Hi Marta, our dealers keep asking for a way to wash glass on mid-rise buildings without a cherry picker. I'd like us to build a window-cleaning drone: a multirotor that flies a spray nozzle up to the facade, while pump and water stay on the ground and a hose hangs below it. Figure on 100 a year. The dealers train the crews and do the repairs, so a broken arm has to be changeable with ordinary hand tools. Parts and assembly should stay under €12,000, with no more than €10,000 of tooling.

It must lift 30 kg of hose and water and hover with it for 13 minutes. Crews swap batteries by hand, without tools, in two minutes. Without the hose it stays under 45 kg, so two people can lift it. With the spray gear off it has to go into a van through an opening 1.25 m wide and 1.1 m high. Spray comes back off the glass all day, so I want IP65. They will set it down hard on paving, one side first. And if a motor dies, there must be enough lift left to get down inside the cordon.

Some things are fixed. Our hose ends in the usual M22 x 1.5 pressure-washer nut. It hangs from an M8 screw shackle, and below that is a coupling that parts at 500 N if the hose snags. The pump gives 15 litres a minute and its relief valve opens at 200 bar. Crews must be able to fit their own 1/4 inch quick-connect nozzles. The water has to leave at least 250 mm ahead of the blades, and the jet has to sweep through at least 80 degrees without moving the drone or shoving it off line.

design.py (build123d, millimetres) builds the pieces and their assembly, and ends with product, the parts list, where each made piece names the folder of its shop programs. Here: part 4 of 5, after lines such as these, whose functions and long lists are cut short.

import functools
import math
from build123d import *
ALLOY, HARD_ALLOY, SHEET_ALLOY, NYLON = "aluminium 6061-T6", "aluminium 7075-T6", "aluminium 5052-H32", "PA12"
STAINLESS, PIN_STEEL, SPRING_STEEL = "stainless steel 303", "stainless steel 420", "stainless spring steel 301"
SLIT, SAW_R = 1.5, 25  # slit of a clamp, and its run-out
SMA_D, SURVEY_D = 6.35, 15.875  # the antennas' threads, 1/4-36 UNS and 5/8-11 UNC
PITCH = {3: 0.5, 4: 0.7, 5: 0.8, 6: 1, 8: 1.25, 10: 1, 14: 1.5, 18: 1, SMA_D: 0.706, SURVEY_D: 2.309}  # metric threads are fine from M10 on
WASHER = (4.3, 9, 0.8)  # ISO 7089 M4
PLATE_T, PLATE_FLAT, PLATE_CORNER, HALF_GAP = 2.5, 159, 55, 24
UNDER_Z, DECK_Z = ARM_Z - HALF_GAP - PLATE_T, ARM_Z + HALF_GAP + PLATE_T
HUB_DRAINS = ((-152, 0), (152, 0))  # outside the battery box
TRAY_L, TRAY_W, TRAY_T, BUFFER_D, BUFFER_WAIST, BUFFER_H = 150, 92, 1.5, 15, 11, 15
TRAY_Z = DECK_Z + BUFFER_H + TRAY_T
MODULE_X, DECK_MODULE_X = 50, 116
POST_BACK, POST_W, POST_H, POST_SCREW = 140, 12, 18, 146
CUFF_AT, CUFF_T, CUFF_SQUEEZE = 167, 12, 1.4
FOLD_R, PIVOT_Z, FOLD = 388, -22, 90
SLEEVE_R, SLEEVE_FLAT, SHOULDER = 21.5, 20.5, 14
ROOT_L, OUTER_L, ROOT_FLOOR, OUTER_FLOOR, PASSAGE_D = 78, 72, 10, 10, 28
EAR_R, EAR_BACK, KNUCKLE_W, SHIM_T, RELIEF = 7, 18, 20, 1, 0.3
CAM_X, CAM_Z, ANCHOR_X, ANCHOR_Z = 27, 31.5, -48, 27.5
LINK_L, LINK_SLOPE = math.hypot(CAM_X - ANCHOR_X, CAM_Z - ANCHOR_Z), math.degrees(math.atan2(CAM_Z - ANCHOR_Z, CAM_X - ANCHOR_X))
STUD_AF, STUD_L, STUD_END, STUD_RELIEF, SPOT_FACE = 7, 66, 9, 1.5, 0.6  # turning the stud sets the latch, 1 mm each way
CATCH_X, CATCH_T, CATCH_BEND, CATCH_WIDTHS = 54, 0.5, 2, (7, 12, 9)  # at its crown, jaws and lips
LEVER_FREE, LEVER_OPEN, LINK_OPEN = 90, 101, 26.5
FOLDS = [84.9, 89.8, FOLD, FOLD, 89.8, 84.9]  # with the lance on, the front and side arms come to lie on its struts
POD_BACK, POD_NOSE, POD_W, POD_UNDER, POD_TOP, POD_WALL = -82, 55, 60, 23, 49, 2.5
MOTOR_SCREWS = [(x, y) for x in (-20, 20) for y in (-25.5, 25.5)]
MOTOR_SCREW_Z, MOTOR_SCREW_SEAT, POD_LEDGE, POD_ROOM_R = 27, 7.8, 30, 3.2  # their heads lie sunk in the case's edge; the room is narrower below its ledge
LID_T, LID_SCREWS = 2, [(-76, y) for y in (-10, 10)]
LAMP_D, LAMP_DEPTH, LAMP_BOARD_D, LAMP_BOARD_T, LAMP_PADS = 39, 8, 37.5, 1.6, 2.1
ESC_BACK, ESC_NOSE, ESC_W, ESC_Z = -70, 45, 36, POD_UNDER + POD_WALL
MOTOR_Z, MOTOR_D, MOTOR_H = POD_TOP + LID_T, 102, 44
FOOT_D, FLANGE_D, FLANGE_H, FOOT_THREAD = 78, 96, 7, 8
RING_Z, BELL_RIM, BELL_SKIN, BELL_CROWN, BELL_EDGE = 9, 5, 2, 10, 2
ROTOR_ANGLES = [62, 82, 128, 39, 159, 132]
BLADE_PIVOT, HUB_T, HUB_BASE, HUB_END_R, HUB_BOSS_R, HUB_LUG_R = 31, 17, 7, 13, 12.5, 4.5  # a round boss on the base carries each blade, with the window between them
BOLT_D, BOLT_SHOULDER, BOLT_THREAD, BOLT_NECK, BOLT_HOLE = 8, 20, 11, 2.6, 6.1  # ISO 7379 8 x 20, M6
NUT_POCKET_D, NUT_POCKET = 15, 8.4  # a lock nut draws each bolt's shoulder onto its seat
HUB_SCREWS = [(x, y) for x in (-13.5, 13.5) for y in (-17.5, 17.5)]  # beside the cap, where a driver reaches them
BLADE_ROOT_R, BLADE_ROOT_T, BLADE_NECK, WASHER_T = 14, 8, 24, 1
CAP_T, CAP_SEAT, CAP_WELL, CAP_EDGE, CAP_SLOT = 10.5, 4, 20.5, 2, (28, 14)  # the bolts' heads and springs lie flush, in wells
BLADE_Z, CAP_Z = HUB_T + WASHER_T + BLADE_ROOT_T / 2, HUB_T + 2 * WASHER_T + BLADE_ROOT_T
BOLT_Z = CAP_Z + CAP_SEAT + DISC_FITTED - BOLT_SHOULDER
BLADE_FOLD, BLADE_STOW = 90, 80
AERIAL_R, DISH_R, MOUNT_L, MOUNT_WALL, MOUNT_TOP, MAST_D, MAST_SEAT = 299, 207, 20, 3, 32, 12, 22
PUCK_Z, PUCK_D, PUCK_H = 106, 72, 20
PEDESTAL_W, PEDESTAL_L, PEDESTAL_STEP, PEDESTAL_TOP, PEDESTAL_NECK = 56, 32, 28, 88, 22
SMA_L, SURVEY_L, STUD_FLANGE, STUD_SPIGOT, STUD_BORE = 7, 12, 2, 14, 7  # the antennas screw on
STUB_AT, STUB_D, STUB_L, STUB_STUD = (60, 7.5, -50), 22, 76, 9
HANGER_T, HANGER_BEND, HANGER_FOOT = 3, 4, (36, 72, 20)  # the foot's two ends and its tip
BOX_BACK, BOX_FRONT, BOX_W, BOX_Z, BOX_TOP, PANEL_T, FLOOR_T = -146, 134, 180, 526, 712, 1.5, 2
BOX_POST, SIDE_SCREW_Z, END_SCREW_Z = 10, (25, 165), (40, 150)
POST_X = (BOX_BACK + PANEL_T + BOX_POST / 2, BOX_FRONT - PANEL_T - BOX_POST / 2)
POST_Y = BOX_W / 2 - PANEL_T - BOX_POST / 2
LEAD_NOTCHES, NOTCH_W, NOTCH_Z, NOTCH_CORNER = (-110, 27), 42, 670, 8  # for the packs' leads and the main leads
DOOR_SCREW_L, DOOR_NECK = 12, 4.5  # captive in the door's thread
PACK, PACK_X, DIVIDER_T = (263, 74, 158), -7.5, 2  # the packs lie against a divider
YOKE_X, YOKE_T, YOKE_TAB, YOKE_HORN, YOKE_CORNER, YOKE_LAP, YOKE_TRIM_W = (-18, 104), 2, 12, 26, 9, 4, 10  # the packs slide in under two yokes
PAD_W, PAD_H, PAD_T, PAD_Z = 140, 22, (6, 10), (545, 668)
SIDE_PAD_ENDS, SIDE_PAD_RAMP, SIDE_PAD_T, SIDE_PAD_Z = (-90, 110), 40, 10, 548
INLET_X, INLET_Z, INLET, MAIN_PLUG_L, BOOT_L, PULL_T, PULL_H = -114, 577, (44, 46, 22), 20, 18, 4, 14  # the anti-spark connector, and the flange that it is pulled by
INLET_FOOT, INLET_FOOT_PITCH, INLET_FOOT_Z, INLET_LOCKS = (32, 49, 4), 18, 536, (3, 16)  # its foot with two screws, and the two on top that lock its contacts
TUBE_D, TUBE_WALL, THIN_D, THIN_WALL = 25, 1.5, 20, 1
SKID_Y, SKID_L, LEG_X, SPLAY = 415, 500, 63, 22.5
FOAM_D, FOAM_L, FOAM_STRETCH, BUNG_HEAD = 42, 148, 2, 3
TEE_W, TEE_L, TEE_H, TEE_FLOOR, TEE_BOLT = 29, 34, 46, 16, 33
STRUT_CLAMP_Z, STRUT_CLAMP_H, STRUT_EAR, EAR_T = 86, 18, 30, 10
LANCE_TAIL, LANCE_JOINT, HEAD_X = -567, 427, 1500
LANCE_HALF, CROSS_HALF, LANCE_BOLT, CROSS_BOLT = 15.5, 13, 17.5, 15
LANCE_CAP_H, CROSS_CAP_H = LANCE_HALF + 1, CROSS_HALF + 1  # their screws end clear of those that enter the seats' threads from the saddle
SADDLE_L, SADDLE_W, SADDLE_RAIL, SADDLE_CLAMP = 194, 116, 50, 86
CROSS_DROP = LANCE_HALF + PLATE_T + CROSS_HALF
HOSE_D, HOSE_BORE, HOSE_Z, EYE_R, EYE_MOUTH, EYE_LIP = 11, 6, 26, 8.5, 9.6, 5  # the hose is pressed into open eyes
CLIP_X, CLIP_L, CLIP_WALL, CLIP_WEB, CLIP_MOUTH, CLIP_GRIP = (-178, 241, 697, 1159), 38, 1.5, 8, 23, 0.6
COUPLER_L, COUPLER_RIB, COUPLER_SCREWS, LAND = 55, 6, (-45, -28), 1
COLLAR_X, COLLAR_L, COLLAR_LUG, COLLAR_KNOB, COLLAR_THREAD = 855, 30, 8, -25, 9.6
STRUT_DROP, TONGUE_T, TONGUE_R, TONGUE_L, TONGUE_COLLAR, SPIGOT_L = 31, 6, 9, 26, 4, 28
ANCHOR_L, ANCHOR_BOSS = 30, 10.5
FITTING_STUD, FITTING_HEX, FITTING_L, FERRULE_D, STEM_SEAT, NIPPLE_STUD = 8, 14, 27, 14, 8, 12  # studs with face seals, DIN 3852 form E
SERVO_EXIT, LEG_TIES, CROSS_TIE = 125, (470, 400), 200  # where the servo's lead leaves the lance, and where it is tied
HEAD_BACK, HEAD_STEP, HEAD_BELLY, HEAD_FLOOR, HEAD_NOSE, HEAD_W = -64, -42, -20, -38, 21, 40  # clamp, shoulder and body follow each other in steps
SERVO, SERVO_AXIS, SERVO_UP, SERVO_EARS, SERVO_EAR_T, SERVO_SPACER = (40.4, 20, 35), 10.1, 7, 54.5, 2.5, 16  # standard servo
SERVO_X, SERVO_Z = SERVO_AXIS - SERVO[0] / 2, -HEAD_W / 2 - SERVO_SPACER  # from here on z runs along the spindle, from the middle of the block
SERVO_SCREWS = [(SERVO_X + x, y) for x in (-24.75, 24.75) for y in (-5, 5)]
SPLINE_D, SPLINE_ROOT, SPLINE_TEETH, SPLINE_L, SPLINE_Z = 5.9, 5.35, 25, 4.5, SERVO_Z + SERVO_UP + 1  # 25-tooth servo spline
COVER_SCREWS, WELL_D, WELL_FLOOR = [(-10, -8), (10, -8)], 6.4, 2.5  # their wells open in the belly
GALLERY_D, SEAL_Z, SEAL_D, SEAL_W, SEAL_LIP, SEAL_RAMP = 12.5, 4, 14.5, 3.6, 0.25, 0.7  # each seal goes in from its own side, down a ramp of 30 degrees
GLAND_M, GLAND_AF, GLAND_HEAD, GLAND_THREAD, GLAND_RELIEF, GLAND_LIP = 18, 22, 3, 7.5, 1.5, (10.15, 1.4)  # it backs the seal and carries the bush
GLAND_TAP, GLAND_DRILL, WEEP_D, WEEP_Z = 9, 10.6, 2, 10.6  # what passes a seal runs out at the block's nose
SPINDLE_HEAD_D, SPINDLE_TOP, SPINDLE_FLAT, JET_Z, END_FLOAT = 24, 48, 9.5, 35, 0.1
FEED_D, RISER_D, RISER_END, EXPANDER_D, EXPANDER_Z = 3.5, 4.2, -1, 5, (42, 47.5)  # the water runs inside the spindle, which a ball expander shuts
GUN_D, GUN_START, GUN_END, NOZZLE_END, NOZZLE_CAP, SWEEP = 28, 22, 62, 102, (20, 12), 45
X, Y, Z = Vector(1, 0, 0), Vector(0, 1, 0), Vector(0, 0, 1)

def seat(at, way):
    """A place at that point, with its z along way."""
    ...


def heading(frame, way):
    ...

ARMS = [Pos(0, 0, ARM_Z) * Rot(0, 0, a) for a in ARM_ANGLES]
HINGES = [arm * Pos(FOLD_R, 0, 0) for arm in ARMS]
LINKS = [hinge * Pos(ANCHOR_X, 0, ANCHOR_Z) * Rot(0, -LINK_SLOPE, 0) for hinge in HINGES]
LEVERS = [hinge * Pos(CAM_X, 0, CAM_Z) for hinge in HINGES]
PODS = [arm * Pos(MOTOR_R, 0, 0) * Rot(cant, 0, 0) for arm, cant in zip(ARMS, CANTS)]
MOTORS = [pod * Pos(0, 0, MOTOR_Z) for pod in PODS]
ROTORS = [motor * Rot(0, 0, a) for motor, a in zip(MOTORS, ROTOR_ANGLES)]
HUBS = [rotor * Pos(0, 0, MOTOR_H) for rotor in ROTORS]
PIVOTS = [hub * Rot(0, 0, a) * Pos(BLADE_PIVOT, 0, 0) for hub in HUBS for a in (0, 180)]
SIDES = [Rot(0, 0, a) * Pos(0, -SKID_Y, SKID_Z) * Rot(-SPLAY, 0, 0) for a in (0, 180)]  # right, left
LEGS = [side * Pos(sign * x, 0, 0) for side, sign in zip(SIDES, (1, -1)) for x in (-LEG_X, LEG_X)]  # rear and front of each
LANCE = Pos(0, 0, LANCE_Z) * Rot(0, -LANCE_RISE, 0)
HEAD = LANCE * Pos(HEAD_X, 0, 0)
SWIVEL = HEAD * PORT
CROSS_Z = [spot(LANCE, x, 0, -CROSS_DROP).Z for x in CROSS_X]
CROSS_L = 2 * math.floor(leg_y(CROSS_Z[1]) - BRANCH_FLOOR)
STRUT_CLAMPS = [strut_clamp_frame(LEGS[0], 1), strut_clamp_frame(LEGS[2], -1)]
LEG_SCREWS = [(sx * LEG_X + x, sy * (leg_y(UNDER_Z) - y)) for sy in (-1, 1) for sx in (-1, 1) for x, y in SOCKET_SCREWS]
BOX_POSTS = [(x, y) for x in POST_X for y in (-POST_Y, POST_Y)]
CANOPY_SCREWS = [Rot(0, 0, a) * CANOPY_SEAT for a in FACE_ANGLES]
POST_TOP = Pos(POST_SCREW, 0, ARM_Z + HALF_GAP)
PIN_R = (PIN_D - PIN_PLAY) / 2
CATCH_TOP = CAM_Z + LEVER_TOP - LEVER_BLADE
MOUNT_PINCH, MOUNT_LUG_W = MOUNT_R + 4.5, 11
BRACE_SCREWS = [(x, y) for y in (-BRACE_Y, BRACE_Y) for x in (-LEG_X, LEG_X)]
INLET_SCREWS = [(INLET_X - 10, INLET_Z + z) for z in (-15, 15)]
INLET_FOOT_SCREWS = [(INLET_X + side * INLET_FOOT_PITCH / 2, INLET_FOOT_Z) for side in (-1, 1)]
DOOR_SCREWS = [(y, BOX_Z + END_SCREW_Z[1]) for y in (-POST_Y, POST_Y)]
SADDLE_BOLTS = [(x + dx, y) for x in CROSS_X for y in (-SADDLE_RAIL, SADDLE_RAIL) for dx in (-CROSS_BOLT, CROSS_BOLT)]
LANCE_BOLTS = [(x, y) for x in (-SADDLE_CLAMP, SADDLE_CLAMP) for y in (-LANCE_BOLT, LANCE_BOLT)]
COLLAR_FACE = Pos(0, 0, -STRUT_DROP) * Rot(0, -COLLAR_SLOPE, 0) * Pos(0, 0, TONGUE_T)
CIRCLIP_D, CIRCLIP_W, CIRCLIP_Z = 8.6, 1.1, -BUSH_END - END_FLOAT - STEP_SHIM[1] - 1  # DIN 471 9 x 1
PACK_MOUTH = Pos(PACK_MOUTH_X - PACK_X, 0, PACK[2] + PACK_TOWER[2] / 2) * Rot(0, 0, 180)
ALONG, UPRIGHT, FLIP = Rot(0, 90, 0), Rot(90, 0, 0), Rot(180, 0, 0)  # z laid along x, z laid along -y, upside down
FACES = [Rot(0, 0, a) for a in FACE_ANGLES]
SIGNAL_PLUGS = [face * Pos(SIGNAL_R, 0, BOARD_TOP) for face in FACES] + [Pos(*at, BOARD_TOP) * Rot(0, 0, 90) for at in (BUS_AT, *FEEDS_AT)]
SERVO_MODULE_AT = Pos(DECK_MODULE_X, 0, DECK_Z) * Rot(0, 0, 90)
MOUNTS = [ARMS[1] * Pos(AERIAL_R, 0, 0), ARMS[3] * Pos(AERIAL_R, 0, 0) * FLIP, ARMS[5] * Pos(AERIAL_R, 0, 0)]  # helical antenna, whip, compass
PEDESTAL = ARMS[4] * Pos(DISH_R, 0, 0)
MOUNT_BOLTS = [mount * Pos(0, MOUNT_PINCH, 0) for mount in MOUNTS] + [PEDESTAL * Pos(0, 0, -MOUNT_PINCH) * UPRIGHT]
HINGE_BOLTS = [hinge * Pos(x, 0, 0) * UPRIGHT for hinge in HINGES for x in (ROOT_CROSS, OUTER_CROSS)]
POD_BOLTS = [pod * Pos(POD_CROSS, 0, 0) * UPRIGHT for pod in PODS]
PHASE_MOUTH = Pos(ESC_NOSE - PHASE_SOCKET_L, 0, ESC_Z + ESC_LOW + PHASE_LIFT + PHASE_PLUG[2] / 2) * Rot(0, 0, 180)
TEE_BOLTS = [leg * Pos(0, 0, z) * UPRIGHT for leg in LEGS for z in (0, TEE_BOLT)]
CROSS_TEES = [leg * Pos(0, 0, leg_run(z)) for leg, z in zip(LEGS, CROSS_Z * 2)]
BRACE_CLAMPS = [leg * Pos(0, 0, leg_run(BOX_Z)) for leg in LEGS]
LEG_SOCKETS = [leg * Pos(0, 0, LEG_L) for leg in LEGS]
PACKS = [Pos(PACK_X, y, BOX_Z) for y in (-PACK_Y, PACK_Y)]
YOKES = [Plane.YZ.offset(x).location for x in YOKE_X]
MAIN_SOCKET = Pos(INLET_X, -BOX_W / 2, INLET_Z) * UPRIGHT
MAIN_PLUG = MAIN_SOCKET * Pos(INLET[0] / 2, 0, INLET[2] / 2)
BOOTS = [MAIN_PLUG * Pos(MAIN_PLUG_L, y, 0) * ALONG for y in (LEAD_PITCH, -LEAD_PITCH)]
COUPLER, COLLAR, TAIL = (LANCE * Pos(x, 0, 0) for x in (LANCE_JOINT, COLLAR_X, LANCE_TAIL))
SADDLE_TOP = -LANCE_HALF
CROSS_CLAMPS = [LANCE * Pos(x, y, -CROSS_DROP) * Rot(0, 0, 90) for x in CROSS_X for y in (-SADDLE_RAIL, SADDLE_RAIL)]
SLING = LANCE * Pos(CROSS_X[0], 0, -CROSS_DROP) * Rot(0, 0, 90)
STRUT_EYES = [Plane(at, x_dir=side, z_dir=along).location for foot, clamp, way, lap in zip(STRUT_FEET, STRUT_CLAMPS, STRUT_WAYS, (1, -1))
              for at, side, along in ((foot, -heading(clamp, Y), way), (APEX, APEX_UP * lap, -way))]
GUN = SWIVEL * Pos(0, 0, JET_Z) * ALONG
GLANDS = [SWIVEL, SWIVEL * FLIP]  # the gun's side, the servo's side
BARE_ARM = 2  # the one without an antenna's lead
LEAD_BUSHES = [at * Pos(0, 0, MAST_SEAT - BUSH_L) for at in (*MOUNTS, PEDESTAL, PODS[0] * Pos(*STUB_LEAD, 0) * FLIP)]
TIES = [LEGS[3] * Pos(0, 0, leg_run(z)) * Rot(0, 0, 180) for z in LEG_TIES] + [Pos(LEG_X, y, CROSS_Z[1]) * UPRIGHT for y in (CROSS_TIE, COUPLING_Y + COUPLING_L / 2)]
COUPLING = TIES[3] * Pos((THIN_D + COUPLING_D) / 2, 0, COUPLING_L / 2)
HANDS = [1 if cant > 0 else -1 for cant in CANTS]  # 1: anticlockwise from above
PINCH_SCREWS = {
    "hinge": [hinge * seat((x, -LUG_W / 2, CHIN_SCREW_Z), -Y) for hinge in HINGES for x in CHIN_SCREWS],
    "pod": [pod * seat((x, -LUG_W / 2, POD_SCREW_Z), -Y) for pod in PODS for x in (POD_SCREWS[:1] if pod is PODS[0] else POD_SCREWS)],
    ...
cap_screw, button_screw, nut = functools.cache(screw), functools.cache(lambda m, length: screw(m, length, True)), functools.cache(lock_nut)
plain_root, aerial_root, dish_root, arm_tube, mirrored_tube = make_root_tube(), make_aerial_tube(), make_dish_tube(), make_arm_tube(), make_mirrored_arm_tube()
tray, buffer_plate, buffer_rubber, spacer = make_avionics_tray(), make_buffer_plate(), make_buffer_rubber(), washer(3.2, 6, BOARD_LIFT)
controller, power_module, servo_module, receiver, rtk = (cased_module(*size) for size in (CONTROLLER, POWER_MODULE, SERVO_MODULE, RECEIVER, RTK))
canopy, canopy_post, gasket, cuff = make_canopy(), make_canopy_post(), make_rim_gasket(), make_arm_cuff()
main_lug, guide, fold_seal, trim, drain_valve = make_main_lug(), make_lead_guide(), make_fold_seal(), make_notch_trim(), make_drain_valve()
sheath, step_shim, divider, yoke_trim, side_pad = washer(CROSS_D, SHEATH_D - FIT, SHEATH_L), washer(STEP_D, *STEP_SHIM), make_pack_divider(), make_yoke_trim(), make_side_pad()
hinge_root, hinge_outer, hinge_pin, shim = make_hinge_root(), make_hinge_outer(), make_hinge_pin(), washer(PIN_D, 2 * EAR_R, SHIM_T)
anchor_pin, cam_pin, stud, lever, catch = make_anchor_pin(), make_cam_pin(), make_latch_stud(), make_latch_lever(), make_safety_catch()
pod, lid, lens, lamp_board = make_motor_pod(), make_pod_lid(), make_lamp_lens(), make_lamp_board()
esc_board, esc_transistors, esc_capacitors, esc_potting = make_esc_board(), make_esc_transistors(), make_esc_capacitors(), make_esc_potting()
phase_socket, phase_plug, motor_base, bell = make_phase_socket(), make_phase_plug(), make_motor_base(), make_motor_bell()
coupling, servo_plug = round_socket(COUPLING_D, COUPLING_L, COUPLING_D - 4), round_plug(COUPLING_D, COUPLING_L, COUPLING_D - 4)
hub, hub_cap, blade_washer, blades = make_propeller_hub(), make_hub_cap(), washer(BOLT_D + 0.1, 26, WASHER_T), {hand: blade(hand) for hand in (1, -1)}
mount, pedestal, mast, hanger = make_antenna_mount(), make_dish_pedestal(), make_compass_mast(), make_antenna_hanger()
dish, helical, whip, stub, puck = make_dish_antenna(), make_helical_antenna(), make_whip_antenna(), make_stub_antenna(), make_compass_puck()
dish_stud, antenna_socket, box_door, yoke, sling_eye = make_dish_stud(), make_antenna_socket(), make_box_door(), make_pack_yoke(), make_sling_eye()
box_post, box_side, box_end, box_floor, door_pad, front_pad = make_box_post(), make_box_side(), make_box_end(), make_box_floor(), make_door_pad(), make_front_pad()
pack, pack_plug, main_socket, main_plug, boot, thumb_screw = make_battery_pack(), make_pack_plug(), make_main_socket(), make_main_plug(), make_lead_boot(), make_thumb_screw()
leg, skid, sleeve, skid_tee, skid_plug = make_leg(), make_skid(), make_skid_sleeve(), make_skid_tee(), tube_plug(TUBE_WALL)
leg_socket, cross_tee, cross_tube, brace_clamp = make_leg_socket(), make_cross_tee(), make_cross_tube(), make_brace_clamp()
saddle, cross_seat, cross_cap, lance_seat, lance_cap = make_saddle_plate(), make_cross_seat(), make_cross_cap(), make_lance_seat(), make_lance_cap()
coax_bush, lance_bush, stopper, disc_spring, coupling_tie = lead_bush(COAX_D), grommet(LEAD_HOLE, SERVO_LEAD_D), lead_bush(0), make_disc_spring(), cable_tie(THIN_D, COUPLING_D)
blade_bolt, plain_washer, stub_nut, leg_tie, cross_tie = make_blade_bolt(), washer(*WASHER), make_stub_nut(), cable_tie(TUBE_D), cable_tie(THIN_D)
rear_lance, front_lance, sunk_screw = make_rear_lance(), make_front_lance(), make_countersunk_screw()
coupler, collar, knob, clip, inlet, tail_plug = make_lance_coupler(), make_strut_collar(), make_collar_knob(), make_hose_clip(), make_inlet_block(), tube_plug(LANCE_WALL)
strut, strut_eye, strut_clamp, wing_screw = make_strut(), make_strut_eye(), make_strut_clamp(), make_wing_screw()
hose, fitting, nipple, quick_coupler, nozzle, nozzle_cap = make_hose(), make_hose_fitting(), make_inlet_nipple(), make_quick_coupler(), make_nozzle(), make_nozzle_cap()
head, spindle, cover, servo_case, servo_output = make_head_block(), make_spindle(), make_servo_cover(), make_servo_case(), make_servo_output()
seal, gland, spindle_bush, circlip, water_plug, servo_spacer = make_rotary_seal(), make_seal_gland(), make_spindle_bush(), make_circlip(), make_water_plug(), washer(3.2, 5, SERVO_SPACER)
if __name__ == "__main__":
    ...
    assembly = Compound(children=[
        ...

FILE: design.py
        Pos(0, 0, TRAY_Z - TRAY_T) * tray,  # Avionics tray-1
        Pos(0, 0, TRAY_Z) * controller,  # Flight controller-1
        Pos(MODULE_X, 0, TRAY_Z) * power_module,  # Power module-1
        Pos(-MODULE_X, 0, TRAY_Z) * receiver,  # Radio receiver-1
        Pos(-DECK_MODULE_X, 0, DECK_Z) * rtk,  # RTK receiver-1
        SERVO_MODULE_AT * servo_module,  # Servo module-1
        Pos() * canopy,  # Canopy-1
        *[face * Pos(0, 0, UNDER_Z + PLATE_T) * gasket for face in FACES],  # Rim gasket
        *[arm * Plane.YZ.offset(CUFF_AT).location * cuff for arm in ARMS],  # Arm cuff
        *[face * POST_TOP * canopy_post for face in FACES],  # Canopy post
        *[face * Pos(POST_SCREW, 0, DECK_Z) * button_screw(4, 8) for face in FACES],  # Post screw
        *[at * button_screw(4, 8) for at in CANOPY_SCREWS],  # Canopy screw
        *[at * hinge_root for at in HINGES],  # Hinge root
        *[at * hinge_outer for at in HINGES],  # Hinge outer
        *[at * seat((0, -SLEEVE_FLAT, PIVOT_Z), Y) * hinge_pin for at in HINGES],  # Hinge pin
        *[at * seat((0, SLEEVE_FLAT, PIVOT_Z), Y) * button_screw(5, 10) for at in HINGES],  # Pin screw
        *[at * seat((0, side * KNUCKLE_W / 2, PIVOT_Z), Y * side) * shim for at in HINGES for side in (-1, 1)],  # Hinge shim
        *[at * ALONG * guide for at in HINGES],  # Lead guide
        *[at * Pos(-ROOT_FLOOR, 0, 0) * ALONG * fold_seal for at in HINGES],  # Fold seal
        *[at * side * Pos(0, 0, SLEEVE_FLAT) * plain_washer for at in HINGE_BOLTS for side in (Pos(), FLIP)],  # Hinge washer
        *[at * Pos(0, 0, SLEEVE_FLAT + WASHER[2]) * cap_screw(4, 50) for at in HINGE_BOLTS],  # Hinge bolt
        *[at * FLIP * Pos(0, 0, SLEEVE_FLAT + WASHER[2]) * nut(4) for at in HINGE_BOLTS],  # Hinge nut
        *[at * cap_screw(4, 16) for at in PINCH_SCREWS["hinge"]],  # Hinge screw
        *[at * UPRIGHT * anchor_pin for at in LINKS],  # Anchor pin
        *[at * seat((SPOT_FACE - PIN_R, 0, 0), -X) * cap_screw(4, 16) for at in LINKS],  # Link screw
        *[at * Pos(PIN_R, 0, 0) * ALONG * Rot(0, 0, 30) * stud for at in LINKS],  # Latch stud
        *[at * Pos(LINK_L, 0, 0) * UPRIGHT * cam_pin for at in LINKS],  # Cam pin
        *[at * lever for at in LEVERS],  # Latch lever
        *[at * Pos(CAM_X + CATCH_X, 0, 0) * catch for at in HINGES],  # Safety catch
        *[at * Pos(CAM_X + CATCH_X, 0, CATCH_TOP - CATCH_T) * FLIP * button_screw(3, 5) for at in HINGES],  # Catch screw
        *[at * Pos(OUTER_FLOOR, 0, 0) * ALONG * arm_tube for at, hand in zip(HINGES, HANDS) if hand > 0],  # Arm tube
        *[at * Pos(OUTER_FLOOR, 0, 0) * ALONG * mirrored_tube for at, hand in zip(HINGES, HANDS) if hand < 0],  # Mirrored arm tube
        *[at * pod for at in PODS],  # Motor pod
        *[at * cap_screw(4, 16) for at in PINCH_SCREWS["pod"]],  # Pod screw
        *[at * Pos(0, 0, SLEEVE_FLAT) * cap_screw(4, 50) for at in POD_BOLTS],  # Pod bolt
        *[at * FLIP * Pos(0, 0, SLEEVE_FLAT) * nut(4) for at in POD_BOLTS],  # Pod nut
        *[at * Pos(0, 0, POD_TOP) * lid for at in PODS],  # Pod lid
        *[at * Pos(x, y, MOTOR_Z) * button_screw(3, 8) for at in PODS for x, y in LID_SCREWS],  # Lid screw
        *[at * PHASE_MOUTH * phase_socket for at in PODS],  # Phase socket
        *[at * PHASE_MOUTH * phase_plug for at in PODS],  # Phase plug
        *[at * Pos(0, 0, ESC_Z) * esc_board for at in PODS],  # ESC board
        *[at * Pos(0, 0, ESC_Z) * esc_transistors for at in PODS],  # ESC transistors
        *[at * Pos(0, 0, ESC_Z) * esc_capacitors for at in PODS],  # ESC capacitors
        *[at * Pos(0, 0, ESC_Z) * esc_potting for at in PODS],  # ESC potting
        *[at * Pos(POD_NOSE - LAMP_DEPTH, 0, 0) * ALONG * lamp_board for at in PODS],  # Lamp board
        *[at * Pos(POD_NOSE, 0, 0) * ALONG * lens for at in PODS],  # Lamp lens
        *[at * motor_base for at in MOTORS],  # Motor base
        *[at * Pos(x, y, MOTOR_SCREW_Z) * FLIP * cap_screw(4, 30) for at in PODS for x, y in MOTOR_SCREWS],  # Motor screw
        *[at * bell for at in ROTORS],  # Motor bell
        *[at * hub for at in HUBS],  # Propeller hub
        *[at * Pos(x, y, HUB_BASE) * cap_screw(4, 16) for at in HUBS for x, y in HUB_SCREWS],  # Hub screw
        *[at * Pos(0, 0, z) * blade_washer for at in PIVOTS for z in (HUB_T, CAP_Z - WASHER_T)],  # Blade washer
        *[at * Pos(0, 0, BLADE_Z) * blades[-1] for n, at in enumerate(PIVOTS) if HANDS[n // 2] < 0],  # Clockwise blade
        *[at * Pos(0, 0, BLADE_Z) * blades[1] for n, at in enumerate(PIVOTS) if HANDS[n // 2] > 0],  # Anticlockwise blade
        *[at * Pos(0, 0, CAP_Z) * hub_cap for at in HUBS],  # Hub cap
        *[at * Pos(0, 0, CAP_Z + CAP_SEAT) * disc_spring for at in PIVOTS],  # Blade spring
        *[at * Pos(0, 0, BOLT_Z) * blade_bolt for at in PIVOTS],  # Blade bolt
        *[at * Pos(0, 0, NUT_POCKET) * FLIP * nut(6) for at in PIVOTS],  # Blade nut
        *[at * mount for at in MOUNTS],  # Antenna mount
        PEDESTAL * pedestal,  # Dish pedestal-1
        *[at * Pos(0, 0, MOUNT_LUG_W / 2) * cap_screw(3, 16) for at in MOUNT_BOLTS],  # Mount screw
        *[at * FLIP * Pos(0, 0, MOUNT_LUG_W / 2) * nut(3) for at in MOUNT_BOLTS],  # Mount nut
        *[at * coax_bush for at in LEAD_BUSHES],  # Lead bush
        *[at * Pos(0, 0, MOUNT_TOP) * antenna_socket for at in MOUNTS[:2]],  # Antenna socket
        MOUNTS[0] * Pos(0, 0, MOUNT_TOP) * helical,  # Helical antenna-1
        MOUNTS[1] * Pos(0, 0, MOUNT_TOP) * whip,  # Whip antenna-1
        MOUNTS[2] * Pos(0, 0, MAST_SEAT) * mast,  # Compass mast-1
        MOUNTS[2] * Pos(0, 0, PUCK_Z) * puck,  # Compass puck-1
        PEDESTAL * Pos(0, 0, PEDESTAL_TOP) * dish_stud,  # Dish stud-1
        PEDESTAL * Pos(0, 0, PEDESTAL_TOP + STUD_FLANGE) * dish,  # Dish antenna-1
        PODS[0] * hanger,  # Antenna hanger-1
        *[at * plain_washer for at in PINCH_SCREWS["hanger"]],  # Hanger washer
        *[at * Pos(0, 0, WASHER[2]) * cap_screw(4, 20) for at in PINCH_SCREWS["hanger"]],  # Hanger screw
        PODS[0] * Pos(STUB_AT) * stub,  # Stub antenna-1
        PODS[0] * Pos(STUB_AT) * Pos(0, 0, HANGER_T) * stub_nut,  # Stub nut-1
        *[Pos(*at, BOX_Z) * box_post for at in BOX_POSTS],  # Box post
        *[Pos(*at, UNDER_Z + PLATE_T) * sunk_screw for at in BOX_POSTS],  # Box screw
        Pos(0, 0, BOX_Z - FLOOR_T) * box_floor,  # Box floor-1
        *[Pos(*at, BOX_Z - FLOOR_T) * FLIP * button_screw(4, 10) for at in BOX_POSTS],  # Floor screw
        *[Pos(0, y, 0) * UPRIGHT * box_side for y in (PANEL_T - BOX_W / 2, BOX_W / 2)],  # Box side
        *[seat((x, side * BOX_W / 2, BOX_Z + z), Y * side) * button_screw(4, 8) for side in (-1, 1) for x in POST_X for z in SIDE_SCREW_Z],  # Side screw
        *[Pos(x, PANEL_T - BOX_W / 2, BOX_TOP) * UPRIGHT * trim for x in LEAD_NOTCHES],  # Notch trim
        *[at * Pos(0, 0, -YOKE_T / 2) * yoke for at in YOKES],  # Pack yoke
        *[at * Rot(0, a, 0) * yoke_trim for at in YOKES for a in (0, 180)],  # Yoke trim
        Pos(0, DIVIDER_T / 2, 0) * UPRIGHT * divider,  # Pack divider-1
        *[Pos(0, 0, SIDE_PAD_Z) * side * Pos(0, PANEL_T - BOX_W / 2, -SIDE_PAD_T / 2) * side_pad for side in (Pos(), FLIP)],  # Side pad
        Plane.YZ.offset(BOX_FRONT - PANEL_T).location * box_end,  # Box end-1
        Plane.YZ.offset(BOX_BACK).location * box_door,  # Box door-1
        *[seat((BOX_FRONT, y, BOX_Z + z), X) * button_screw(4, 8) for y in (-POST_Y, POST_Y) for z in END_SCREW_Z],  # Front screw
        *[seat((BOX_BACK, y, z), -X) * thumb_screw for y, z in DOOR_SCREWS],  # Door screw
        *[Plane((BOX_BACK + PANEL_T, 0, z), x_dir=Y, z_dir=X).location * door_pad for z in PAD_Z],  # Door pad
        *[Plane((BOX_FRONT - PANEL_T, 0, z), x_dir=Y, z_dir=-X).location * front_pad for z in PAD_Z],  # Front pad
        *[at * pack for at in PACKS],  # Battery pack
        *[at * PACK_MOUTH * pack_plug for at in PACKS],  # Pack plug
        MAIN_SOCKET * main_socket,  # Main socket-1
        *[seat((x, PANEL_T - BOX_W / 2, z), Y) * button_screw(4, 8) for x, z in INLET_SCREWS],  # Main socket screw
        *[seat((x, -BOX_W / 2 - INLET_FOOT[2], z), -Y) * button_screw(4, 12) for x, z in INLET_FOOT_SCREWS],  # Socket foot screw
        *[seat((x, PANEL_T - BOX_W / 2, z), Y) * nut(4) for x, z in INLET_FOOT_SCREWS],  # Socket foot nut
        *[MAIN_SOCKET * seat((x, INLET[1] / 2, INLET[2] / 2), Y) * button_screw(3, 5) for x in INLET_LOCKS],  # Contact screw
        MAIN_PLUG * main_plug,  # Main plug-1
        BOOTS[0] * boot,  # Plus boot-1
        BOOTS[1] * boot,  # Minus boot-1
        *[at * brace_clamp for at in BRACE_CLAMPS],  # Brace clamp
        *[at * cap_screw(4, 16) for at in PINCH_SCREWS["brace"]],  # Brace clamp screw
        *[Pos(*at, BOX_Z - FLOOR_T) * FLIP * button_screw(4, 10) for at in BRACE_SCREWS],  # Brace screw
        *[at * Pos(-SKID_L / 2, 0, 0) * ALONG * skid for at in SIDES],  # Skid
        *[at * seat((end * (SKID_L / 2 - FOAM_L), 0, 0), X * end) * sleeve for at in SIDES for end in (-1, 1)],  # Skid sleeve
        *[at * seat((end * SKID_L / 2, 0, 0), X * end) * skid_plug for at in SIDES for end in (-1, 1)],  # Skid plug
        *[at * skid_tee for at in LEGS],  # Skid tee
        *[at * Pos(0, 0, TEE_W / 2) * button_screw(4, 35) for at in TEE_BOLTS],  # Tee bolt
        *[at * FLIP * Pos(0, 0, TEE_W / 2) * nut(4) for at in TEE_BOLTS],  # Tee nut
        *[at * Pos(0, 0, TEE_FLOOR) * leg for at in LEGS],  # Leg
        *[at * leg_socket for at in LEG_SOCKETS],  # Leg socket
        *[at * cap_screw(4, 16) for at in PINCH_SCREWS["socket"]],  # Socket screw
        *[Pos(*at, UNDER_Z + PLATE_T) * cap_screw(4, 10) for at in LEG_SCREWS],  # Leg screw
        *[at * cross_tee for at in CROSS_TEES],  # Cross tee
        *[at * cap_screw(4, 16) for at in PINCH_SCREWS["tee"]],  # Cross tee screw
        *[seat((x, -CROSS_L / 2, z), Y) * cross_tube for x, z in zip((-LEG_X, LEG_X), CROSS_Z)],  # Cross tube
        LANCE * Pos(0, 0, SADDLE_TOP - PLATE_T) * saddle,  # Saddle plate-1

        *[at * cross_seat for at in (*CROSS_CLAMPS, SLING)],  # Cross seat
        *[at * FLIP * cross_cap for at in CROSS_CLAMPS],  # Cross cap
        *[LANCE * Pos(*at, SADDLE_TOP) * button_screw(4, 8) for at in SADDLE_BOLTS],  # Saddle screw
        *[LANCE * Pos(*at, -CROSS_DROP - CROSS_CAP_H) * FLIP * cap_screw(4, 20) for at in SADDLE_BOLTS],  # Cross cap screw
        SLING * FLIP * sling_eye,  # Sling eye-1
        *[SLING * FLIP * Pos(0, y, CROSS_HALF) * cap_screw(4, 25) for y in (-CROSS_BOLT, CROSS_BOLT)],  # Sling screw
        *[LANCE * Pos(x, 0, 0) * FLIP * lance_seat for x in (-SADDLE_CLAMP, SADDLE_CLAMP)],  # Lance seat
        *[LANCE * Pos(x, 0, 0) * lance_cap for x in (-SADDLE_CLAMP, SADDLE_CLAMP)],  # Lance cap
        *[LANCE * Pos(*at, SADDLE_TOP - PLATE_T) * FLIP * button_screw(4, 8) for at in LANCE_BOLTS],  # Lance seat screw
        *[LANCE * Pos(*at, LANCE_CAP_H) * cap_screw(4, 25) for at in LANCE_BOLTS],  # Lance cap screw
        TAIL * ALONG * rear_lance,  # Rear lance-1
        LANCE * Pos(SERVO_EXIT, 0, -TUBE_D / 2 - 0.6) * lance_bush,  # Lance bush-1
        *[at * leg_tie for at in TIES[:2]],  # Leg tie
        TIES[2] * cross_tie,  # Cross tie-1
        TIES[3] * coupling_tie,  # Coupling tie-1
        COUPLING * coupling,  # Servo coupling-1
        COUPLING * servo_plug,  # Servo plug-1
        COUPLER * Pos(LAND, 0, 0) * ALONG * front_lance,  # Front lance-1
        COUPLER * coupler,  # Lance coupler-1
        *[at * cap_screw(4, 16) for at in PINCH_SCREWS["lance"] + PINCH_SCREWS["inlet"]],  # Lance screw
        TAIL * inlet,  # Inlet block-1
        TAIL * seat((0, 0, 0), -X) * tail_plug,  # Tail plug-1
        TAIL * Pos(0, 0, HOSE_Z) * Rot(0, -90, 0) * Rot(0, 0, 30) * nipple,  # Inlet nipple-1
        *[at * Rot(0, 0, 30) * fitting for at in (TAIL * Pos(ANCHOR_L, 0, HOSE_Z) * ALONG, HEAD * Pos(HEAD_BACK, 0, HOSE_Z) * Rot(0, -90, 0))],  # Hose fitting
        LANCE * hose,  # Hose-1
        *[LANCE * Pos(x, 0, 0) * clip for x in CLIP_X],  # Hose clip
        COLLAR * collar,  # Strut collar-1
        COLLAR * Pos(0, COLLAR_KNOB, COLLAR_LUG) * knob,  # Collar knob-1
        COLLAR * COLLAR_FACE * Pos(0, 0, -2 * TONGUE_T) * Rot(0, 0, -70) * FLIP * wing_screw,  # Wing screw-1
        *[at * strut_clamp for at in STRUT_CLAMPS],  # Strut clamp
        *[at * cap_screw(4, 16) for at in PINCH_SCREWS["strut"]],  # Strut clamp screw
        *[at * seat((STRUT_EAR, -TONGUE_T, 0), -Y) * button_screw(6, 16) for at in STRUT_CLAMPS],  # Foot screw
        *[at * strut_eye for at in STRUT_EYES],  # Strut eye
        *[at * Pos(0, 0, TONGUE_L + TONGUE_COLLAR) * strut for at in STRUT_EYES[::2]],  # Strut
        HEAD * head,  # Head block-1
        SWIVEL * spindle,  # Spindle-1
        *[at * Pos(0, 0, SEAL_Z) * seal for at in GLANDS],  # Spindle seal
        *[at * Pos(0, 0, HEAD_W / 2) * gland for at in GLANDS],  # Seal gland
        *[at * Pos(0, 0, HEAD_W / 2 + GLAND_HEAD) * spindle_bush for at in GLANDS],  # Spindle bush
        SWIVEL * Pos(0, 0, CIRCLIP_Z + 1) * step_shim,  # Spindle shim-1
        SWIVEL * Pos(0, 0, CIRCLIP_Z) * circlip,  # Spindle circlip-1
        SWIVEL * Pos(0, 0, EXPANDER_Z[1]) * FLIP * water_plug,  # Water plug-1
        GUN * Pos(0, 0, SPINDLE_FLAT) * Rot(0, 0, 30) * quick_coupler,  # Quick coupler-1
        GUN * Pos(0, 0, GUN_END) * nozzle,  # Nozzle-1
        GUN * Pos(0, 0, GUN_END) * nozzle_cap,  # Nozzle cap-1
        SWIVEL * Pos(0, 0, SERVO_Z) * servo_case,  # Servo case-1
        SWIVEL * Pos(0, 0, SPLINE_Z) * servo_output,  # Servo output-1
        *[SWIVEL * Pos(*at, SERVO_Z) * servo_spacer for at in SERVO_SCREWS],  # Servo spacer
        *[SWIVEL * Pos(*at, SERVO_Z - SERVO_EAR_T) * FLIP * cap_screw(3, 25) for at in SERVO_SCREWS],  # Servo screw
        HEAD * cover,  # Servo cover-1
        *[HEAD * seat((x, -HEAD_W / 2 - WELL_FLOOR, z), -Y) * button_screw(3, 8) for x, z in COVER_SCREWS],  # Cover screw
    ])

    # ---- names
    SIX = range(6)
    ROOT_TUBES = ["Root tube-1", "Aerial tube-1", "Root tube-2", "Aerial tube-2", "Dish tube-1", "Aerial tube-3"]
    ANTENNA_ARMS = (1, 3, 5, 4)  # those of the three mounts and the pedestal
    ESC_PARTS = ("ESC board", "ESC transistors", "ESC capacitors", "ESC potting", "Phase socket")

    def one(name, k=0):
        return f"{name}-{k + 1}"

    def each(name, count, k=0):
        """The k-th set of that many copies."""
        return [one(name, count * k + n) for n in range(count)]

    def outer_tube(k):
        return one("Arm tube" if HANDS[k] > 0 else "Mirrored arm tube", k // 2)

    def blade_copy(k, n):
        return one("Anticlockwise blade" if HANDS[k] > 0 else "Clockwise blade", k // 2 * 2 + n)

    def bung_bush(k):
        return "Bung stopper-1" if k == BARE_ARM else one("Bung bush", k - (k > BARE_ARM))

    def pod_drain(k):
        return each("Drain valve", len(HUB_DRAINS) + 2 * k + 1)[len(HUB_DRAINS) :][-2:]  # the first pod has one, beside the antenna's lead

    def pod_screws(k):
        return each("Pod screw", 3 * k + 1)[-3:]  # the first pod has two longer ones, for the antenna's hanger

    def xyz(vector):
        return [round(v, 4) for v in vector]

    # ---- pieces
    BLACK, STEEL = "#17181a anodised", "stainless steel"

    def made(material, finish, *names):
        return {name: {"folder": name.lower().replace(" ", "_"), "material": material, "finish": finish} for name in names}

    def standard(size, *names, material="stainless steel 304", finish="blackened steel"):
        return {name: {"bought": size, "material": material, "finish": finish} for name in names}

    def unit(what, material, finish, grams, **more):
        return {"bought": what, "material": material, "finish": finish, "grams": grams, **more}

    def thread(male, d, start, end, at=(0, 0)):
        return {"male": male, "d": d, "pitch": PITCH[d], "from": [*at, start], "to": [*at, end]}

    MOTOR = "brushless outrunner motor 102 x 44, stator 92 x 16, 100 rpm/V, 60 V 120 A peak, 5.5 N m continuous, with sealed bearings, varnished windings and three flying leads"
    ESC = "potted field-oriented speed controller 14S, 100 V peak, 120 A phase current, supply limited to 80 A, 12 V lamp output, with moulded-in leads and a sealed motor socket"
    SERVO_UNIT = "waterproof brushless standard servo 8.4 V, 5.5 N m stall, steel gears"
    BUFFER = "silicone gel instrument mount 15 x 15, 1.2 N/mm, M4 female at both ends"
    NOZZLE = "quick-connect pencil-jet nozzle 1/4 inch, 1.4 mm, 250 bar"
    MAIN_RATING = "80 V, 300 A continuous and 600 A for 30 s, IP67 when mated"
    MAIN_PLUG_UNIT = f"sealed anti-spark plug with pull flange and lead boots, {MAIN_RATING}"
    PIECES = {
        **made(HARD_ALLOY, BLACK, "Lower plate", "Upper plate", "Root tube", "Aerial tube", "Dish tube", "Arm tube", "Mirrored arm tube", "Hinge root", "Hinge outer", "Latch lever", "Propeller hub", "Hub cap",
               "Root seat", "Root cap", "Saddle plate", "Rear lance", "Front lance", "Leg", "Skid", "Cross tube", "Strut", "Box floor"),
        **made(ALLOY, BLACK, "Avionics tray", "Canopy post", "Motor pod", "Pod lid", "Compass mast", "Box post", "Box side", "Box end", "Box door", "Pack yoke", "Pack divider", "Brace clamp",
               "Skid tee", "Leg socket", "Cross tee", "Cross seat", "Cross cap", "Sling eye", "Lance seat", "Lance cap", "Lance coupler", "Inlet block", "Strut collar", "Collar knob", "Strut clamp", "Strut eye", "Head block"),
        **made(SHEET_ALLOY, BLACK, "Antenna hanger"),
        **made(PIN_STEEL, STEEL, "Hinge pin", "Anchor pin", "Cam pin", "Latch stud"),
        **made(STAINLESS, STEEL, "Seal gland"),
        **made(PIN_STEEL, "blackened steel", "Spindle"),
        **made(NYLON, "black plastic", "Antenna mount", "Dish pedestal", "Servo cover"),
        **made("foam", "#1c1c1c plastic", "Cable bung", "Rim gasket", "Arm cuff", "Door pad", "Front pad", "Side pad", "Skid sleeve"),
        **made("FR4", "green plastic", "Power board"),
        **made("FR4", "white plastic", "Lamp board"),
        **made("ASA", "#101114 plastic", "Canopy"),
        **made("PC", "clear", "Lamp lens"),
        "Safety catch": {"folder": "safety_catch", "material": SPRING_STEEL, "finish": "#b3202a paint", "flexible": True},
        "Hose clip": {"folder": "hose_clip", "material": NYLON, "finish": "black plastic", "flexible": True},
        # screws without a lock nut go in with medium thread locker, which is not listed
        **standard("ISO4762 M5x35", "Root screw"),
        **standard("ISO4762 M5x10", "Seat screw"),
        **standard("ISO4762 M4x60", "Root bolt"),
        **standard("ISO4762 M4x50", "Hinge bolt", "Pod bolt"),
        **standard("ISO4762 M4x30", "Motor screw"),
        **standard("ISO4762 M4x25", "Lance cap screw", "Sling screw"),
        **standard("ISO4762 M4x20", "Hanger screw", "Cross cap screw"),
        **standard("ISO4762 M4x16", "Hinge screw", "Link screw", "Socket screw", "Cross tee screw", "Brace clamp screw", "Lance screw", "Strut clamp screw"),
        **standard("ISO4762 M4x16", "Pod screw", "Hub screw", finish=STEEL),
        **standard("ISO4762 M4x10", "Leg screw"),
        **standard("ISO10642 M4x10", "Box screw"),
        **standard("ISO4762 M3x25", "Servo screw"),
        **standard("ISO4762 M3x20", "Board screw"),
        **standard("ISO4762 M3x16", "Mount screw"),
        **standard("ISO7380 M6x16", "Foot screw"),
        **standard("ISO7380 M5x10", "Pin screw"),
        **standard("ISO7380 M5x8", "Deck screw"),
        **standard("ISO7380 M4x35", "Tee bolt", finish=STEEL),
        **standard("ISO7380 M4x12", "Socket foot screw", finish=STEEL),
        **standard("ISO7380 M4x10", "Floor screw", "Brace screw"),
        **standard("ISO7380 M4x8", "Post screw", "Side screw", "Front screw", "Main socket screw", "Saddle screw", "Lance seat screw"),
        **standard("ISO7380 M4x8", "Canopy screw", finish=STEEL),
        **standard("ISO7380 M4x6", "Buffer screw", "Tray screw"),
        **standard("ISO7380 M3x8", "Lid screw", "Cover screw"),
        **standard("ISO7380 M3x5", "Catch screw"),
        **standard("ISO7380 M3x5", "Contact screw", finish=STEEL),
        **standard("ISO7089 M4", "Hinge washer", "Hanger washer"),
        **standard("ISO4035 M10x1", "Stub nut"),
        **standard("ISO7040 M6", "Blade nut", finish=STEEL),
        **standard("ISO10511 M4", "Hinge nut", "Tee nut", "Root nut", "Pod nut", "Socket foot nut"),
        **standard("ISO10511 M3", "Board nut", "Mount nut"),
        "Spindle seal": unit("spring-energised PTFE rotary seal 10 x 14.5 x 3.6, 250 bar", "PTFE", "#2a2a2a plastic", 0.6, flexible=True),
        "Spindle bush": unit("flanged plain bush 10 x 12 x 10, flange 18, acetal, bore E10 when pressed in", "acetal (POM)", "dark grey plastic", 0.7),
        "Blade bolt": unit("shoulder screw 8 x 20, M6, ISO 7379, 12.9, black zinc flake", "alloy steel 12.9", "blackened steel", 15.1, threads=[thread(True, 6, -BOLT_NECK, -BOLT_THREAD)]),
        "Blade spring": unit("stainless disc spring 20 x 8.2 x 0.6, 1.3 high, 410 N", SPRING_STEEL, STEEL, 1.2, flexible=True),
        "Water plug": unit("ball expander plug 5 x 5.5, 350 bar", STAINLESS, STEEL, 0.7),
        "Spindle shim": unit("shim ring 9 x 15 x 0.5, stainless, DIN 988", "stainless steel 304", STEEL, 0.45),
        "Door screw": unit("captive knurled thumb screw M4 x 12, waisted as DIN 7964", STAINLESS, "blackened steel", 6, threads=[thread(True, 4, -DOOR_NECK, -DOOR_SCREW_L)]),
        "Wing screw": unit("wing screw DIN 316 M6 x 20, with locking patch", STAINLESS, STEEL, 13, threads=[thread(True, 6, 0, -20)]),
        "Hinge shim": unit("plastic thrust washer 8 x 14 x 1", "acetal (POM)", "black plastic", 0.15),
        "Lead guide": unit("nylon cable bush 28 x 24 x 7, rounded", "PA6", "black plastic", 1.2),
        "Fold seal": unit("rubber sleeve 28 x 24 x 11.5, 50 Shore A", "rubber EPDM", "black rubber", 2),
        "Bolt sleeve": unit("glass-epoxy round spacer M4 x 35, plain, outside 6", "phenolic laminate", "#b9b27a plastic", 0.8),
        "Drain valve": unit("duckbill drain valve 6.2 x 6.5, push fit", "silicone", "black rubber", 0.15),
        "Yoke trim": unit("self-adhesive sponge EPDM edge trim for 2 mm sheet, nose 6.5, 95 long", "foam", "black rubber", 2),
        "Blade washer": unit("PTFE washer 8.1 x 26 x 1", "PTFE", "#2a2a2a plastic", 1.1),
        "Spindle circlip": unit("shaft circlip DIN 471 9 x 1, groove 8.6 x 1.1", SPRING_STEEL, STEEL, 0.3, flexible=True),
        "Board spacer": unit("aluminium round spacer M3 x 8, plain, outside 6", ALLOY, "aluminium", 0.4),
        "Servo spacer": unit("aluminium round spacer M3 x 16, plain, outside 5", ALLOY, "aluminium", 0.5),
        "Buffer rubber": unit(BUFFER, "silicone", "#9fb7c9 plastic", 1.5),
        "Buffer plate": unit(BUFFER, "steel", "zinc steel", 2.5, threads=[thread(False, 4, 0, 5)]),
        "Main grommet": unit("rubber sleeve grommet for a 16 mm hole, 16 x 12 x 16, 2.5 mm panel", "rubber EPDM", "black rubber", 2.2),
        "Notch trim": unit("self-adhesive rubber edge trim for 1.5 mm sheet, 125 long", "rubber EPDM", "black rubber", 1.7),
        "Main lug": unit("crimp pin terminal 35 mm2, solder pin 8.2, tinned", "copper", "nickel", 11),
        "Servo grommet": unit("rubber grommet for a 10 mm hole, 10 x 3.5, 2.5 mm panel", "rubber EPDM", "black rubber", 0.7),
        "Phase plug": unit("sealed three-pole motor plug, 6 mm contacts at 11 mm pitch, 80 A continuous and 150 A for 30 s, IP67", "PA6", "black plastic", 20),
        "Servo coupling": unit("sealed three-pole cable socket 12 mm, 10 A, IP67", "PA6", "black plastic", 4),
        "Servo plug": unit("sealed three-pole cable plug 12 mm, 10 A, IP67", "PA6", "black plastic", 4),
        **{name: unit("slit silicone cable sleeve 6.2 x 2.5 x 6.5", "silicone", "black rubber", 0.2) for name in ("Lead bush", "Bung bush")},
        "Lance bush": unit("rubber grommet for a 6 mm hole, 6 x 3.5, 2.5 mm panel", "rubber EPDM", "black rubber", 0.25),
        "Bung stopper": unit("silicone blanking plug 6.2 x 6.5", "silicone", "black rubber", 0.2),
        **{name: unit("cable tie 3.6 x 140, nylon, 180 N", "PA6", "black plastic", 0.7, flexible=True) for name in ("Leg tie", "Cross tie", "Coupling tie")},
        "Skid plug": unit("tube end plug for round tube 25 x 1.5", "TPE", "black plastic", 3),
        "Tail plug": unit("tube end plug for round tube 25 x 1", "TPE", "black plastic", 3),
        "Power socket": unit("XT90 board socket, 90 A peak 500 V", "PA6", "#e2b400 plastic", 9),
        "Power plug": unit("XT90 cable plug, 90 A peak 500 V", "PA6", "#e2b400 plastic", 7),
        "Arm fuse": unit("surface-mount power fuse 100 A, 75 V DC, 11 x 8 x 5", "FR4", "white plastic", 1.5),
        "Signal plug": unit("JST XA three-pin header with its latching plug, 3 A", "PA6", "white plastic", 1),
        "Main socket": unit(f"sealed anti-spark panel socket with moulded-in leads, {MAIN_RATING}", "PC", "#8d9094 plastic", 90, threads=[
            *[thread(False, 4, 0, 9, (x - INLET_X, z - INLET_Z)) for x, z in INLET_SCREWS],
            *[{"male": False, "d": 3, "pitch": PITCH[3], "from": [x, INLET[1] / 2, INLET[2] / 2], "to": [x, INLET[1] / 2 - 6.5, INLET[2] / 2]} for x in INLET_LOCKS]]),
        "Main plug": unit(MAIN_PLUG_UNIT, "PC", "#8d9094 plastic", 70),
        "Plus boot": unit(MAIN_PLUG_UNIT, "silicone", "#c0281e plastic", 2),
        "Minus boot": unit(MAIN_PLUG_UNIT, "silicone", "black rubber", 2),
        "Battery pack": unit("lithium battery pack 14S 51.8 V 24 Ah, 150 A continuous and 250 A for 30 s, IP67, with protection board, fuse and thermistor", "ABS", "#3b3d40 plastic", 6200),
        "Pack plug": unit("sealed anti-spark cable plug, 80 V, 210 A continuous and 400 A for 30 s, IP67 when mated", "PA6", "black plastic", 45),
        "Flight controller": unit("flight controller 5 V 3 W, with two supply inputs, inertial units and barometer", ALLOY, "#44474c paint", 110),
        "Power module": unit("power module 14S, 100 V peak, to 5 V 3 A, fused", ALLOY, "#44474c paint", 55),
        "Servo module": unit("regulator 14S, 100 V peak, to 8.4 V 10 A and a separate standby 5 V 3 A, each fused", ALLOY, "#44474c paint", 55),
        "Radio receiver": unit("control and telemetry receiver 2.4 GHz, 5 V 2 W", "ABS", "black plastic", 45),
        "RTK receiver": unit("dual-antenna RTK receiver 5 V 1.5 W", ALLOY, "#44474c paint", 50),
        "Dish antenna": unit("multi-band survey antenna 155 mm, 5/8-11 UNC, with an MMCX socket inside the thread", "ASA", "#f2f2f0 plastic", 380, threads=[thread(False, SURVEY_D, 0, SURVEY_L + 1)]),
        "Dish stud": unit("hollow antenna adapter 12 mm to 5/8-11 UNC", ALLOY, BLACK, 9, threads=[thread(True, SURVEY_D, STUD_FLANGE, STUD_FLANGE + SURVEY_L)]),
        "Antenna socket": unit("sealed SMA socket, body 12 x 10, on a lead with an MMCX plug", "brass C360", "brass", 9, threads=[thread(True, SMA_D, 0, SMA_L)]),
        "Helical antenna": unit("helical satellite antenna 28 mm, SMA", "ABS", "black plastic", 35, threads=[thread(False, SMA_D, 0, SMA_L + 1)]),
        "Whip antenna": unit("whip antenna 2.4 GHz, SMA", "ABS", "black plastic", 8, threads=[thread(False, SMA_D, 0, SMA_L + 1)]),
        "Stub antenna": unit("stub antenna 2.4 GHz, 22 x 76, on an M10 x 1 stud", "ABS", "black plastic", 30, threads=[thread(True, 10, 0, STUB_STUD)]),
        "Compass puck": unit("satellite receiver and compass module 5 V 0.5 W", "ABS", "#f2f2f0 plastic", 55),
        "ESC board": unit(ESC, "FR4", "green plastic", 55),
        "ESC transistors": unit(ESC, "bakelite", "black plastic", 12),
        "ESC capacitors": unit(ESC, ALLOY, "#20304a plastic", 15),
        "ESC potting": unit(ESC, "silicone", "black rubber", 24),
        "Phase socket": unit(ESC, "PA6", "black plastic", 14),
        "Motor base": unit(MOTOR, ALLOY, BLACK, 785, threads=[thread(False, 4, 0, FOOT_THREAD, at) for at in MOTOR_SCREWS]),
        "Motor bell": unit(MOTOR, ALLOY, BLACK, 390, threads=[thread(False, 4, MOTOR_H, MOTOR_H - BELL_CROWN, at) for at in HUB_SCREWS]),
        "Clockwise blade": unit("folding propeller blade 34 x 11 inch, clockwise, carbon nylon", "PA6-GF30", "#83868b plastic", 82),
        "Anticlockwise blade": unit("folding propeller blade 34 x 11 inch, anticlockwise, carbon nylon", "PA6-GF30", "#83868b plastic", 82),
        "Servo case": unit(SERVO_UNIT, ALLOY, "black plastic", 78),
        "Servo output": unit(SERVO_UNIT, "steel", "steel", 2),
        "Hose": unit("thermoplastic pressure hose DN6, 11 outside, aramid braid, 250 bar", "TPU", "black rubber", 160),
        "Hose fitting": unit("swivel crimp fitting DN6 to M10 x 1 male with face seal, 250 bar", "stainless steel 316", "blackened steel", 20, threads=[thread(True, 10, 0, -FITTING_STUD)]),
        "Inlet nipple": unit("pressure washer nipple M22 x 1.5 to M14 x 1.5 male with face seal, 250 bar", "stainless steel 316", "blackened steel", 47, threads=[thread(True, 14, 0, -NIPPLE_STUD)]),
        "Quick coupler": unit("quick coupler 1/4 inch to M10 x 1 male with face seal and rubber guard, 250 bar", "stainless steel 316", "black plastic", 70, threads=[thread(True, 10, 0, -FITTING_STUD)]),
        "Nozzle": unit(NOZZLE, "brass C360", "brass", 26),
        "Nozzle cap": unit(NOZZLE, "PP", "#c0281e plastic", 3),
    }
    PIECES["Latch stud"]["threads"] = [thread(True, 4, STUD_L + STUD_RELIEF, STUD_L + STUD_END)]
    PIECES["Cam pin"]["threads"] = [{"male": False, "d": 4, "pitch": PITCH[4], "from": [-PIN_R, 0, 0], "to": [PIN_R, 0, 0]}]
    PIECES["Collar knob"]["threads"] = [thread(True, 5, -2, -2 * COLLAR_LUG)]
    PIECES["Seal gland"]["threads"] = [thread(True, GLAND_M, -GLAND_RELIEF, -GLAND_THREAD)]
    PIECES["Head block"]["threads"] = [{"male": False, "d": GLAND_M, "pitch": PITCH[GLAND_M], "from": [0, end * HEAD_W / 2, HOSE_Z], "to": [0, end * (HEAD_W / 2 - GLAND_TAP), HOSE_Z]} for end in (-1, 1)]
    PIECES["Strut collar"]["threads"] = [thread(False, 5, -SLIT / 2, -COLLAR_LUG, (0, COLLAR_KNOB))]

    # ---- bodies, joins and joints
    BODIES = {"frame": ["Lower plate-1"], "nozzle": ["Spindle-1", "Spindle shim-1", "Spindle circlip-1", "Water plug-1", "Quick coupler-1", "Nozzle-1", "Nozzle cap-1", "Servo output-1"]}
    JOINS = [
        *[[name, "Power board-1", "solder"] for name in (*each("Power socket", 6), *each("Arm fuse", 6), *each("Main lug", 2))],
        *[[name, "Lower plate-1", "press"] for name in each("Drain valve", len(HUB_DRAINS))],
        *[[one("Power plug", k), one("Power socket", k), "press"] for k in SIX],  # all plugs are held by their sprung contacts
        *[[plug, "Power board-1", "solder"] for plug in each("Signal plug", len(SIGNAL_PLUGS))],
        *[[f"{name}-1", "Avionics tray-1", "glue"] for name in ("Flight controller", "Power module", "Radio receiver")], *[[f"{name}-1", "Upper plate-1", "glue"] for name in ("RTK receiver", "Servo module")],  # on foam tape
        *[[strip, "Lower plate-1", "glue"] for strip in each("Rim gasket", 6)],
        *[[one("Antenna mount", n), one("Aerial tube", n), "clamp"] for n in range(3)],
        *[[name, one("Antenna mount", n), "glue"] for n, name in enumerate((*each("Antenna socket", 2), "Compass mast-1"))],
        *[[one("Lead bush", n), ROOT_TUBES[k], "press"] for n, k in enumerate(ANTENNA_ARMS)], ["Lead bush-5", "Motor pod-1", "press"],
        ["Compass puck-1", "Compass mast-1", "glue"], ["Dish pedestal-1", "Dish tube-1", "clamp"], ["Dish stud-1", "Dish pedestal-1", "glue"],
        *[[pad, panel, "glue"] for name, panel in (("Front pad", "Box end-1"), ("Door pad", "Box door-1")) for pad in each(name, 2)],
        *[[strip, "Box side-1", "glue"] for strip in each("Notch trim", 2)],
        *[join for n in range(2) for join in ([one("Side pad", n), one("Box side", n), "glue"], *[[strip, one("Pack yoke", n), "glue"] for strip in each("Yoke trim", 2, n)])],
        *[[one("Pack plug", n), one("Battery pack", n), "press"] for n in range(2)],
        *[[tie, "Leg-4", "tie"] for tie in each("Leg tie", 2)], *[[tie, "Cross tube-2", "tie"] for tie in ("Cross tie-1", "Coupling tie-1")],
        ["Coupling tie-1", "Servo coupling-1", "tie"], ["Servo plug-1", "Servo coupling-1", "press"],
        ["Main plug-1", "Main socket-1", "press"],
        *[[one(name, n), one("Skid", n // 2), "press"] for name in ("Skid sleeve", "Skid plug") for n in range(4)],  # foam sleeves and cuffs are stretched on
        *[join for n in range(4) for join in (
            [one("Skid tee", n), one("Skid", n // 2), "glue"], [one("Skid tee", n), one("Leg", n), "glue"], [one("Leg socket", n), one("Leg", n), "clamp"],
            [one("Cross tee", n), one("Leg", n), "clamp"], [one("Cross tee", n), one("Cross tube", n % 2), "glue"], [one("Brace clamp", n), one("Leg", n), "clamp"])],
        *[[one("Cross cap", n), one("Cross tube", n // 2), "clamp"] for n in range(4)], ["Sling eye-1", "Cross tube-1", "clamp"],
        *[[name, "Rear lance-1", "clamp"] for name in (*each("Lance cap", 2), "Lance coupler-1", "Inlet block-1")],
        *[[name, "Front lance-1", "clamp"] for name in ("Strut collar-1", "Head block-1")],
        ["Lance coupler-1", "Front lance-1", "glue"], ["Tail plug-1", "Rear lance-1", "press"],
        *[[one("Hose clip", n), "Rear lance-1" if x < LANCE_JOINT else "Front lance-1", "clamp"] for n, x in enumerate(CLIP_X)],
        *[[name, "Hose-1", "crimp"] for name in each("Hose fitting", 2)],
        *[[one("Strut clamp", n), one("Leg", 2 * n), "clamp"] for n in range(2)],
        *[[one("Strut eye", n), one("Strut", n // 2), "glue"] for n in range(4)],
        ["Nozzle cap-1", "Nozzle-1", "press"], ["Spindle circlip-1", "Spindle-1", "snap"], *[[one("Spindle bush", n), one("Seal gland", n), "press"] for n in range(2)],
        ["Nozzle-1", "Quick coupler-1", "press"],  # held by the coupler's ball lock, and sealed by its O-ring
        ["Water plug-1", "Spindle-1", "press"],  # its ball is driven in and spreads its toothed sleeve into the bore
    ]
    JOINTS = [{"name": "sweep", "type": "hinge", "on": "frame", "moves": "nozzle", "at": xyz(SWIVEL.position), "axis": xyz(heading(SWIVEL, Z)), "range": [-SWEEP, SWEEP]}]
    DRIVES = [{"joint": "sweep", "by": ["Servo case-1", "Servo output-1"], "rated": 1.8, "peak": 5.5, "speed": 300}]
    STOPS, PARKED, STOWED = [], {}, {}

    def hinge_joint(name, on, moves, frame, axis, **more):
        return {"name": name, "type": "hinge", "on": on, "moves": moves, "at": xyz(frame.position), "axis": xyz(heading(frame, axis)), **more}

    for k in SIX:
        arm, link, latch, rotor = (f"{name} {k + 1}" for name in ("arm", "link", "lever", "rotor"))
        wings, fold = [f"blade {k + 1}{side}" for side in "ab"], f"fold {k + 1}"
        BODIES[arm] = [*[one(name, k) for name in ("Hinge outer", "Motor pod", "Pod bolt", "Pod nut", "Pod lid", *ESC_PARTS, "Phase plug", "Lamp board", "Lamp lens", "Motor base")],
                       outer_tube(k), one("Lead guide", k), *each("Bolt sleeve", 2, 2 * k + 1), *pod_drain(k),
                       one("Hinge bolt", 2 * k + 1), one("Hinge nut", 2 * k + 1), *each("Hinge washer", 2, 2 * k + 1), *each("Hinge screw", 2, k), *pod_screws(k), *each("Lid screw", 2, k), *each("Motor screw", 4, k),
                       *["Antenna hanger-1", *each("Hanger washer", 2), *each("Hanger screw", 2), "Stub antenna-1", "Stub nut-1", "Lead bush-5"] * (k == 0)]
        BODIES[link] = [one(name, k) for name in ("Anchor pin", "Link screw", "Latch stud", "Cam pin")]
        BODIES[latch] = [one(name, k) for name in ("Latch lever", "Safety catch", "Catch screw")]
        BODIES[rotor] = [*[one(name, k) for name in ("Motor bell", "Propeller hub", "Hub cap")],
                         *each("Hub screw", 4, k), *each("Blade washer", 4, k), *[copy for part in ("spring", "bolt", "nut") for copy in each(f"Blade {part}", 2, k)]]
        JOINS += [
            *[[cap, ROOT_TUBES[k], "clamp"] for cap in each("Root cap", 2, k)], [one("Hinge root", k), ROOT_TUBES[k], "glue"],
            *[[one(name, k), outer_tube(k), "clamp"] for name in ("Hinge outer", "Motor pod")],
            *[[name, tube, "glue"] for n, tube in enumerate((ROOT_TUBES[k], outer_tube(k))) for name in each("Bolt sleeve", 2, 2 * k + n)],
            *[[name, one("Motor pod", k), "press"] for name in pod_drain(k)],
            *[[one(name, k), ROOT_TUBES[k], "press"] for name in ("Cable bung", "Arm cuff")], [bung_bush(k), one("Cable bung", k), "press"],
            *[[one(a, k), one(b, k), how] for a, b, how in (
                ("Fold seal", "Hinge root", "glue"), ("Lead guide", "Hinge outer", "glue"), ("Phase plug", "Phase socket", "press"), ("ESC board", "Motor pod", "glue"), ("Lamp board", "Motor pod", "glue"), ("Lamp lens", "Motor pod", "glue"))],
        ]
        PARKED[rotor] = 90 - ROTOR_ANGLES[k]  # the hub across the arm
        STOWED.update(zip(wings, (BLADE_STOW, -BLADE_STOW)))
        JOINTS += [
            hinge_joint(latch, link, latch, LEVERS[k], -Y, range=[0, LEVER_OPEN], holds_by=[one("Safety catch", k), one("Hinge outer", k)]),
            hinge_joint(link, "frame", link, LINKS[k], -Y, range=[0, LINK_OPEN], after={latch: LEVER_FREE}, holds_by="hand"),  # it is lifted out of its fork, and falls back
            hinge_joint(fold, "frame", arm, HINGES[k] * Pos(0, 0, PIVOT_Z), Y, range=[0, FOLDS[k]], holds_by=[one("Latch lever", k), one("Hinge outer", k)],
                        after={rotor: PARKED[rotor], **{wing: STOWED[wing] for wing in wings}, latch: LEVER_FREE, link: LINK_OPEN}),
            hinge_joint(rotor, arm, rotor, MOTORS[k], Z),
        ]
        STOPS += [{"joint": fold, "at": 0, "between": [one("Hinge outer", k), one("Hinge root", k)]}, {"joint": latch, "at": 0, "between": [one("Latch lever", k), one("Hinge outer", k)]}]
        DRIVES.append({"joint": rotor, "by": [one("Motor base", k), one("Motor bell", k)], "rated": 5.5, "peak": 10, "speed": 27000})
        for n, wing in enumerate(wings):
            BODIES[wing] = [blade_copy(k, n)]
            JOINTS.append(hinge_joint(wing, rotor, wing, PIVOTS[2 * k + n], Z, range=[-BLADE_FOLD, BLADE_FOLD], holds_by=[one("Blade washer", 4 * k + 2 * n + 1), blade_copy(k, n)]))

    # ---- order of assembly
    def put(names, frame=Pos(), way=Z, travel=20):
        return {"put": [names] if isinstance(names, str) else names, "from": xyz(heading(frame, Vector(way).normalized())), "travel": travel}

    def swing(names, frame, *moves):
        return {"put": [names] if isinstance(names, str) else names, "path": [xyz(heading(frame, move)) for move in moves]}

    def group(name, first, *steps):
        return {"group": name, "steps": [{"put": [first] if isinstance(first, str) else first}, *steps]}
